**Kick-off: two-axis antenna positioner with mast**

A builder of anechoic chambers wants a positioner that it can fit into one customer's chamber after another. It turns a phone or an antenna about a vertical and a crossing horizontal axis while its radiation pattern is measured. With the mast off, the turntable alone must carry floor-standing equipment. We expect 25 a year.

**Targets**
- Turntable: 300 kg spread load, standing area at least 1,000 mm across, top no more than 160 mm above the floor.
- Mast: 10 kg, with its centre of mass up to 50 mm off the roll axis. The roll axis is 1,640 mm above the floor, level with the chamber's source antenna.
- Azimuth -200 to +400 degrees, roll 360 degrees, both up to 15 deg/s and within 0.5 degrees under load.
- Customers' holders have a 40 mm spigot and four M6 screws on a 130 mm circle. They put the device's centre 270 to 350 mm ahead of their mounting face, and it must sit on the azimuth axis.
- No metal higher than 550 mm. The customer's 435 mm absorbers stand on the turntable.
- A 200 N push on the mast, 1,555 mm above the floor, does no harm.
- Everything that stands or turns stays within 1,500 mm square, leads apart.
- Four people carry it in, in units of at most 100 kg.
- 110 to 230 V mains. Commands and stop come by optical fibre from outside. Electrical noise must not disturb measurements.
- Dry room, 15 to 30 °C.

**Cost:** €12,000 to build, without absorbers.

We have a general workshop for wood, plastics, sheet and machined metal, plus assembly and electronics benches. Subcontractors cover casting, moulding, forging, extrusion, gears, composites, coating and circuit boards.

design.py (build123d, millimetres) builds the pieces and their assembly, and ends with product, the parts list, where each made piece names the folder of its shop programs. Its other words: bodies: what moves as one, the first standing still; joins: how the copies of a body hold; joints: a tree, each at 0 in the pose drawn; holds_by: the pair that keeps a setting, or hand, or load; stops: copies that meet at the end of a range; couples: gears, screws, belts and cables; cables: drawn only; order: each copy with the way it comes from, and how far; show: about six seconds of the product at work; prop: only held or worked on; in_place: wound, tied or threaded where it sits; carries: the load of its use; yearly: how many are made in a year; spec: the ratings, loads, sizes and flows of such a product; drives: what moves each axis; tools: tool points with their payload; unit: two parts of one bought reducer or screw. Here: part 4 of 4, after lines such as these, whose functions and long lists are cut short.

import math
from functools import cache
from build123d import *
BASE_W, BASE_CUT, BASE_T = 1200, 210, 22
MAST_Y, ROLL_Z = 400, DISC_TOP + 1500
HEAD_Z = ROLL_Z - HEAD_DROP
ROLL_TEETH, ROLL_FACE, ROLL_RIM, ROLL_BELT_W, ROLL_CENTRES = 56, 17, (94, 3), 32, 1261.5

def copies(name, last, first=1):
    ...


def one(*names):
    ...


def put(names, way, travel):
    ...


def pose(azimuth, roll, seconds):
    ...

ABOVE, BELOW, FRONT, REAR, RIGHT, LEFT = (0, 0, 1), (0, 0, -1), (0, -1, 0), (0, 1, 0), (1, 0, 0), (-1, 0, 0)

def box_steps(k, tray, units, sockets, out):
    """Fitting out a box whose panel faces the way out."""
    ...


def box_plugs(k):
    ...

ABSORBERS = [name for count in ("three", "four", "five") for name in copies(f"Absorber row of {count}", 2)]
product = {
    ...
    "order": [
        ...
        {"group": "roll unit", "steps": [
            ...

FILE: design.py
            {"group": "mast", "steps": [
                {"put": ["Gusset plate-1"]}, put(copies("Foot side", 2), FRONT, 20), put("Tube socket-1", FRONT, 160),
                {"group": "front bearing", "steps": [{"put": ["Foot front-1"]}, put(one("Front inner ring", "Front outer ring"), REAR, 15)]},
                put("@front bearing", FRONT, 30), put("Foot top-1", ABOVE, 30),
                put("Mast tube-1", ABOVE, 180), put("Collar-1", ABOVE, 50), put(one("Foot pin", "Collar pin"), REAR, 35), put(copies("Head dowel", 4), ABOVE, 15),
            ]},
            put("@mast", ABOVE, 30), put(copies("Foot screw", 6), BELOW, 35),
            {"group": "roll box", "steps": box_steps(1, "Roll box-1", one("Stepper supply", "Stepper driver"), [], FRONT)},
            put("@roll box", FRONT, 60), put(copies("Roll box screw", 2), ABOVE, 20),
            {"group": "roll drive", "steps": [
                {"put": ["Gearbox bracket-1"]},
                {"put": one("Roll gearbox", "Roll worm wheel", "Roll worm"), "path": [[0, -4, 0], [0, 0, 110]]}, put(copies("Roll gearbox screw", 4), REAR, 20),
                put(one("Stepper stator", "Stepper rotor"), LEFT, 40), put(copies("Stepper screw", 4), LEFT, 90),
                {"group": "keyed gear shaft", "steps": [{"put": ["Gear shaft-1"]}, put(one("Gear key", "Coupling key"), BELOW, 10)]},
                put("@keyed gear shaft", REAR, 70), put("Coupling-1", REAR, 30), put("Home flag-1", ABOVE, 80), put("Flag screw-1", FRONT, 15),
                put("Sensor nut-1", ABOVE, 40), put("Home sensor-1", FRONT, 40), put("Sensor nut-2", FRONT, 25),
            ]},
            put("@roll drive", ABOVE, 160), put(copies("Bracket screw", 4), BELOW, 20),

            {"group": "head", "steps": [
                {"put": ["Roll shaft-1"]}, put("Head pulley-1", REAR, 70), put("Pulley pin-1", RIGHT, 70), put(["Roll inner ring-2", "Roll outer ring-2"], REAR, 25),
                put("Head plate-2", REAR, 30), put(copies("Roller axle", 2), FRONT, 30), put(copies("Roller screw", 4, 3), REAR, 40), put(copies("Roller", 2), FRONT, 80),
                put("Roll belt-1", FRONT, 140), put("Head pulley-2", FRONT, 130), put("Pulley pin-2", RIGHT, 70),
                put(["Roll inner ring-1", "Roll outer ring-1"], FRONT, 90), put("Head plate-1", FRONT, 90), put(copies("Roller screw", 2), FRONT, 40),
            ]},
            put("@head", ABOVE, ROLL_CENTRES + 100),  # the belt hangs from its pulley and goes down the tube
            *[{"put": copies("Head screw", 4)[k::2], "path": [[0, 0, -40], [250 * side, 0, 0]]} for k, side in enumerate((1, -1))],
            *[{"put": [f"Lower pulley-{k}"], "path": [[0, way * ROLL_FACE, 0], [0, 0, -130]]} for k, way in ((1, -1), (2, 1))],  # up through the window, and into the slack loop
            {"group": "keyed lower shaft", "steps": [
                {"put": ["Lower shaft-1"]}, put(["Coupling key-2", "Pulley key-1"], BELOW, 10), put(one("Tail inner ring", "Tail outer ring"), REAR, 15),
            ]},
            put("@keyed lower shaft", REAR, 260), put("Bearing cap-1", REAR, 30), put(copies("Cap screw", 4), REAR, 25), put(copies("Set screw", 2), BELOW, 20),  # then the coupling's hubs are clamped, from above in the open box
            put(copies("Short roller jack", 2), RIGHT, 15), put(copies("Long roller jack", 2), LEFT, 35),
            put("Belt guard-1", BELOW, 15), put(copies("Guard screw", 4), BELOW, 15),
            put("Hood-1", ABOVE, 140), put(copies("Hood screw", 2), RIGHT, 15), put(copies("Hood screw", 4, 3), LEFT, 15),
            put("Flange-1", FRONT, 70), put("Flange pin-1", RIGHT, 80),
            put("Roll lid-1", ABOVE, 30), put(copies("Lid screw", 6, 5), RIGHT, 10), put(copies("Lid screw", 8, 7), LEFT, 10),
            put(copies("Cleat", 2) + ["Earth washer-1"], ABOVE, 20), put(copies("Cleat screw", 4), BELOW, 25), put("Earth screw-1", ABOVE, 15),
            put("Handle-5", BELOW, 20), put(copies("Slide handle screw", 2), ABOVE, 25),
            {"group": "cover", "steps": [{"put": ["Cover wall-1"]}, put("Cover top-1", ABOVE, 20)]},
            put("@cover", FRONT, 440), put(copies("Cover screw", 2), RIGHT, 18), put(copies("Cover screw", 4, 3), LEFT, 18),
        ]},
        put("@roll unit", ABOVE, 40), put(copies("Clamp washer", 4), ABOVE, 10), put(copies("Clamp screw", 4), ABOVE, 30), put(box_plugs(1), FRONT, 15),
        *[put(row, ABOVE, 450) for row in ABSORBERS],
        put("Flat absorber-1", ABOVE, 120),
        put(copies("Mains plug", 2) + copies("Red fibre plug", 4, 3) + copies("Black fibre plug", 4, 3), ABOVE, 40),
    ],
    "show": [pose(180, 0, 1.6), pose(180, 90, 0.7), pose(-180, 90, 2.6), pose(-180, 180, 0.7), pose(0, 0, 1.6)],
    "spec": {"size": [BASE_W, None, None], "grams": 116600, "volts": 230, "watts": 350, "ip": 20, "mates": [["Flange-1", "PCD 130"]], "loads": [
        {"on": "Flange-1", "newtons": 100, "way": list(BELOW), "at": [0, 0, ROLL_Z]},  # the payload, where the axes cross
        {"on": "Collar-1", "newtons": 200, "way": list(FRONT), "at": [0, MAST_Y, HEAD_Z]},  # a push on the head
        {"joint": "roll", "newton_metres": 19}, {"joint": "azimuth", "newton_metres": 270},
    ]},
}
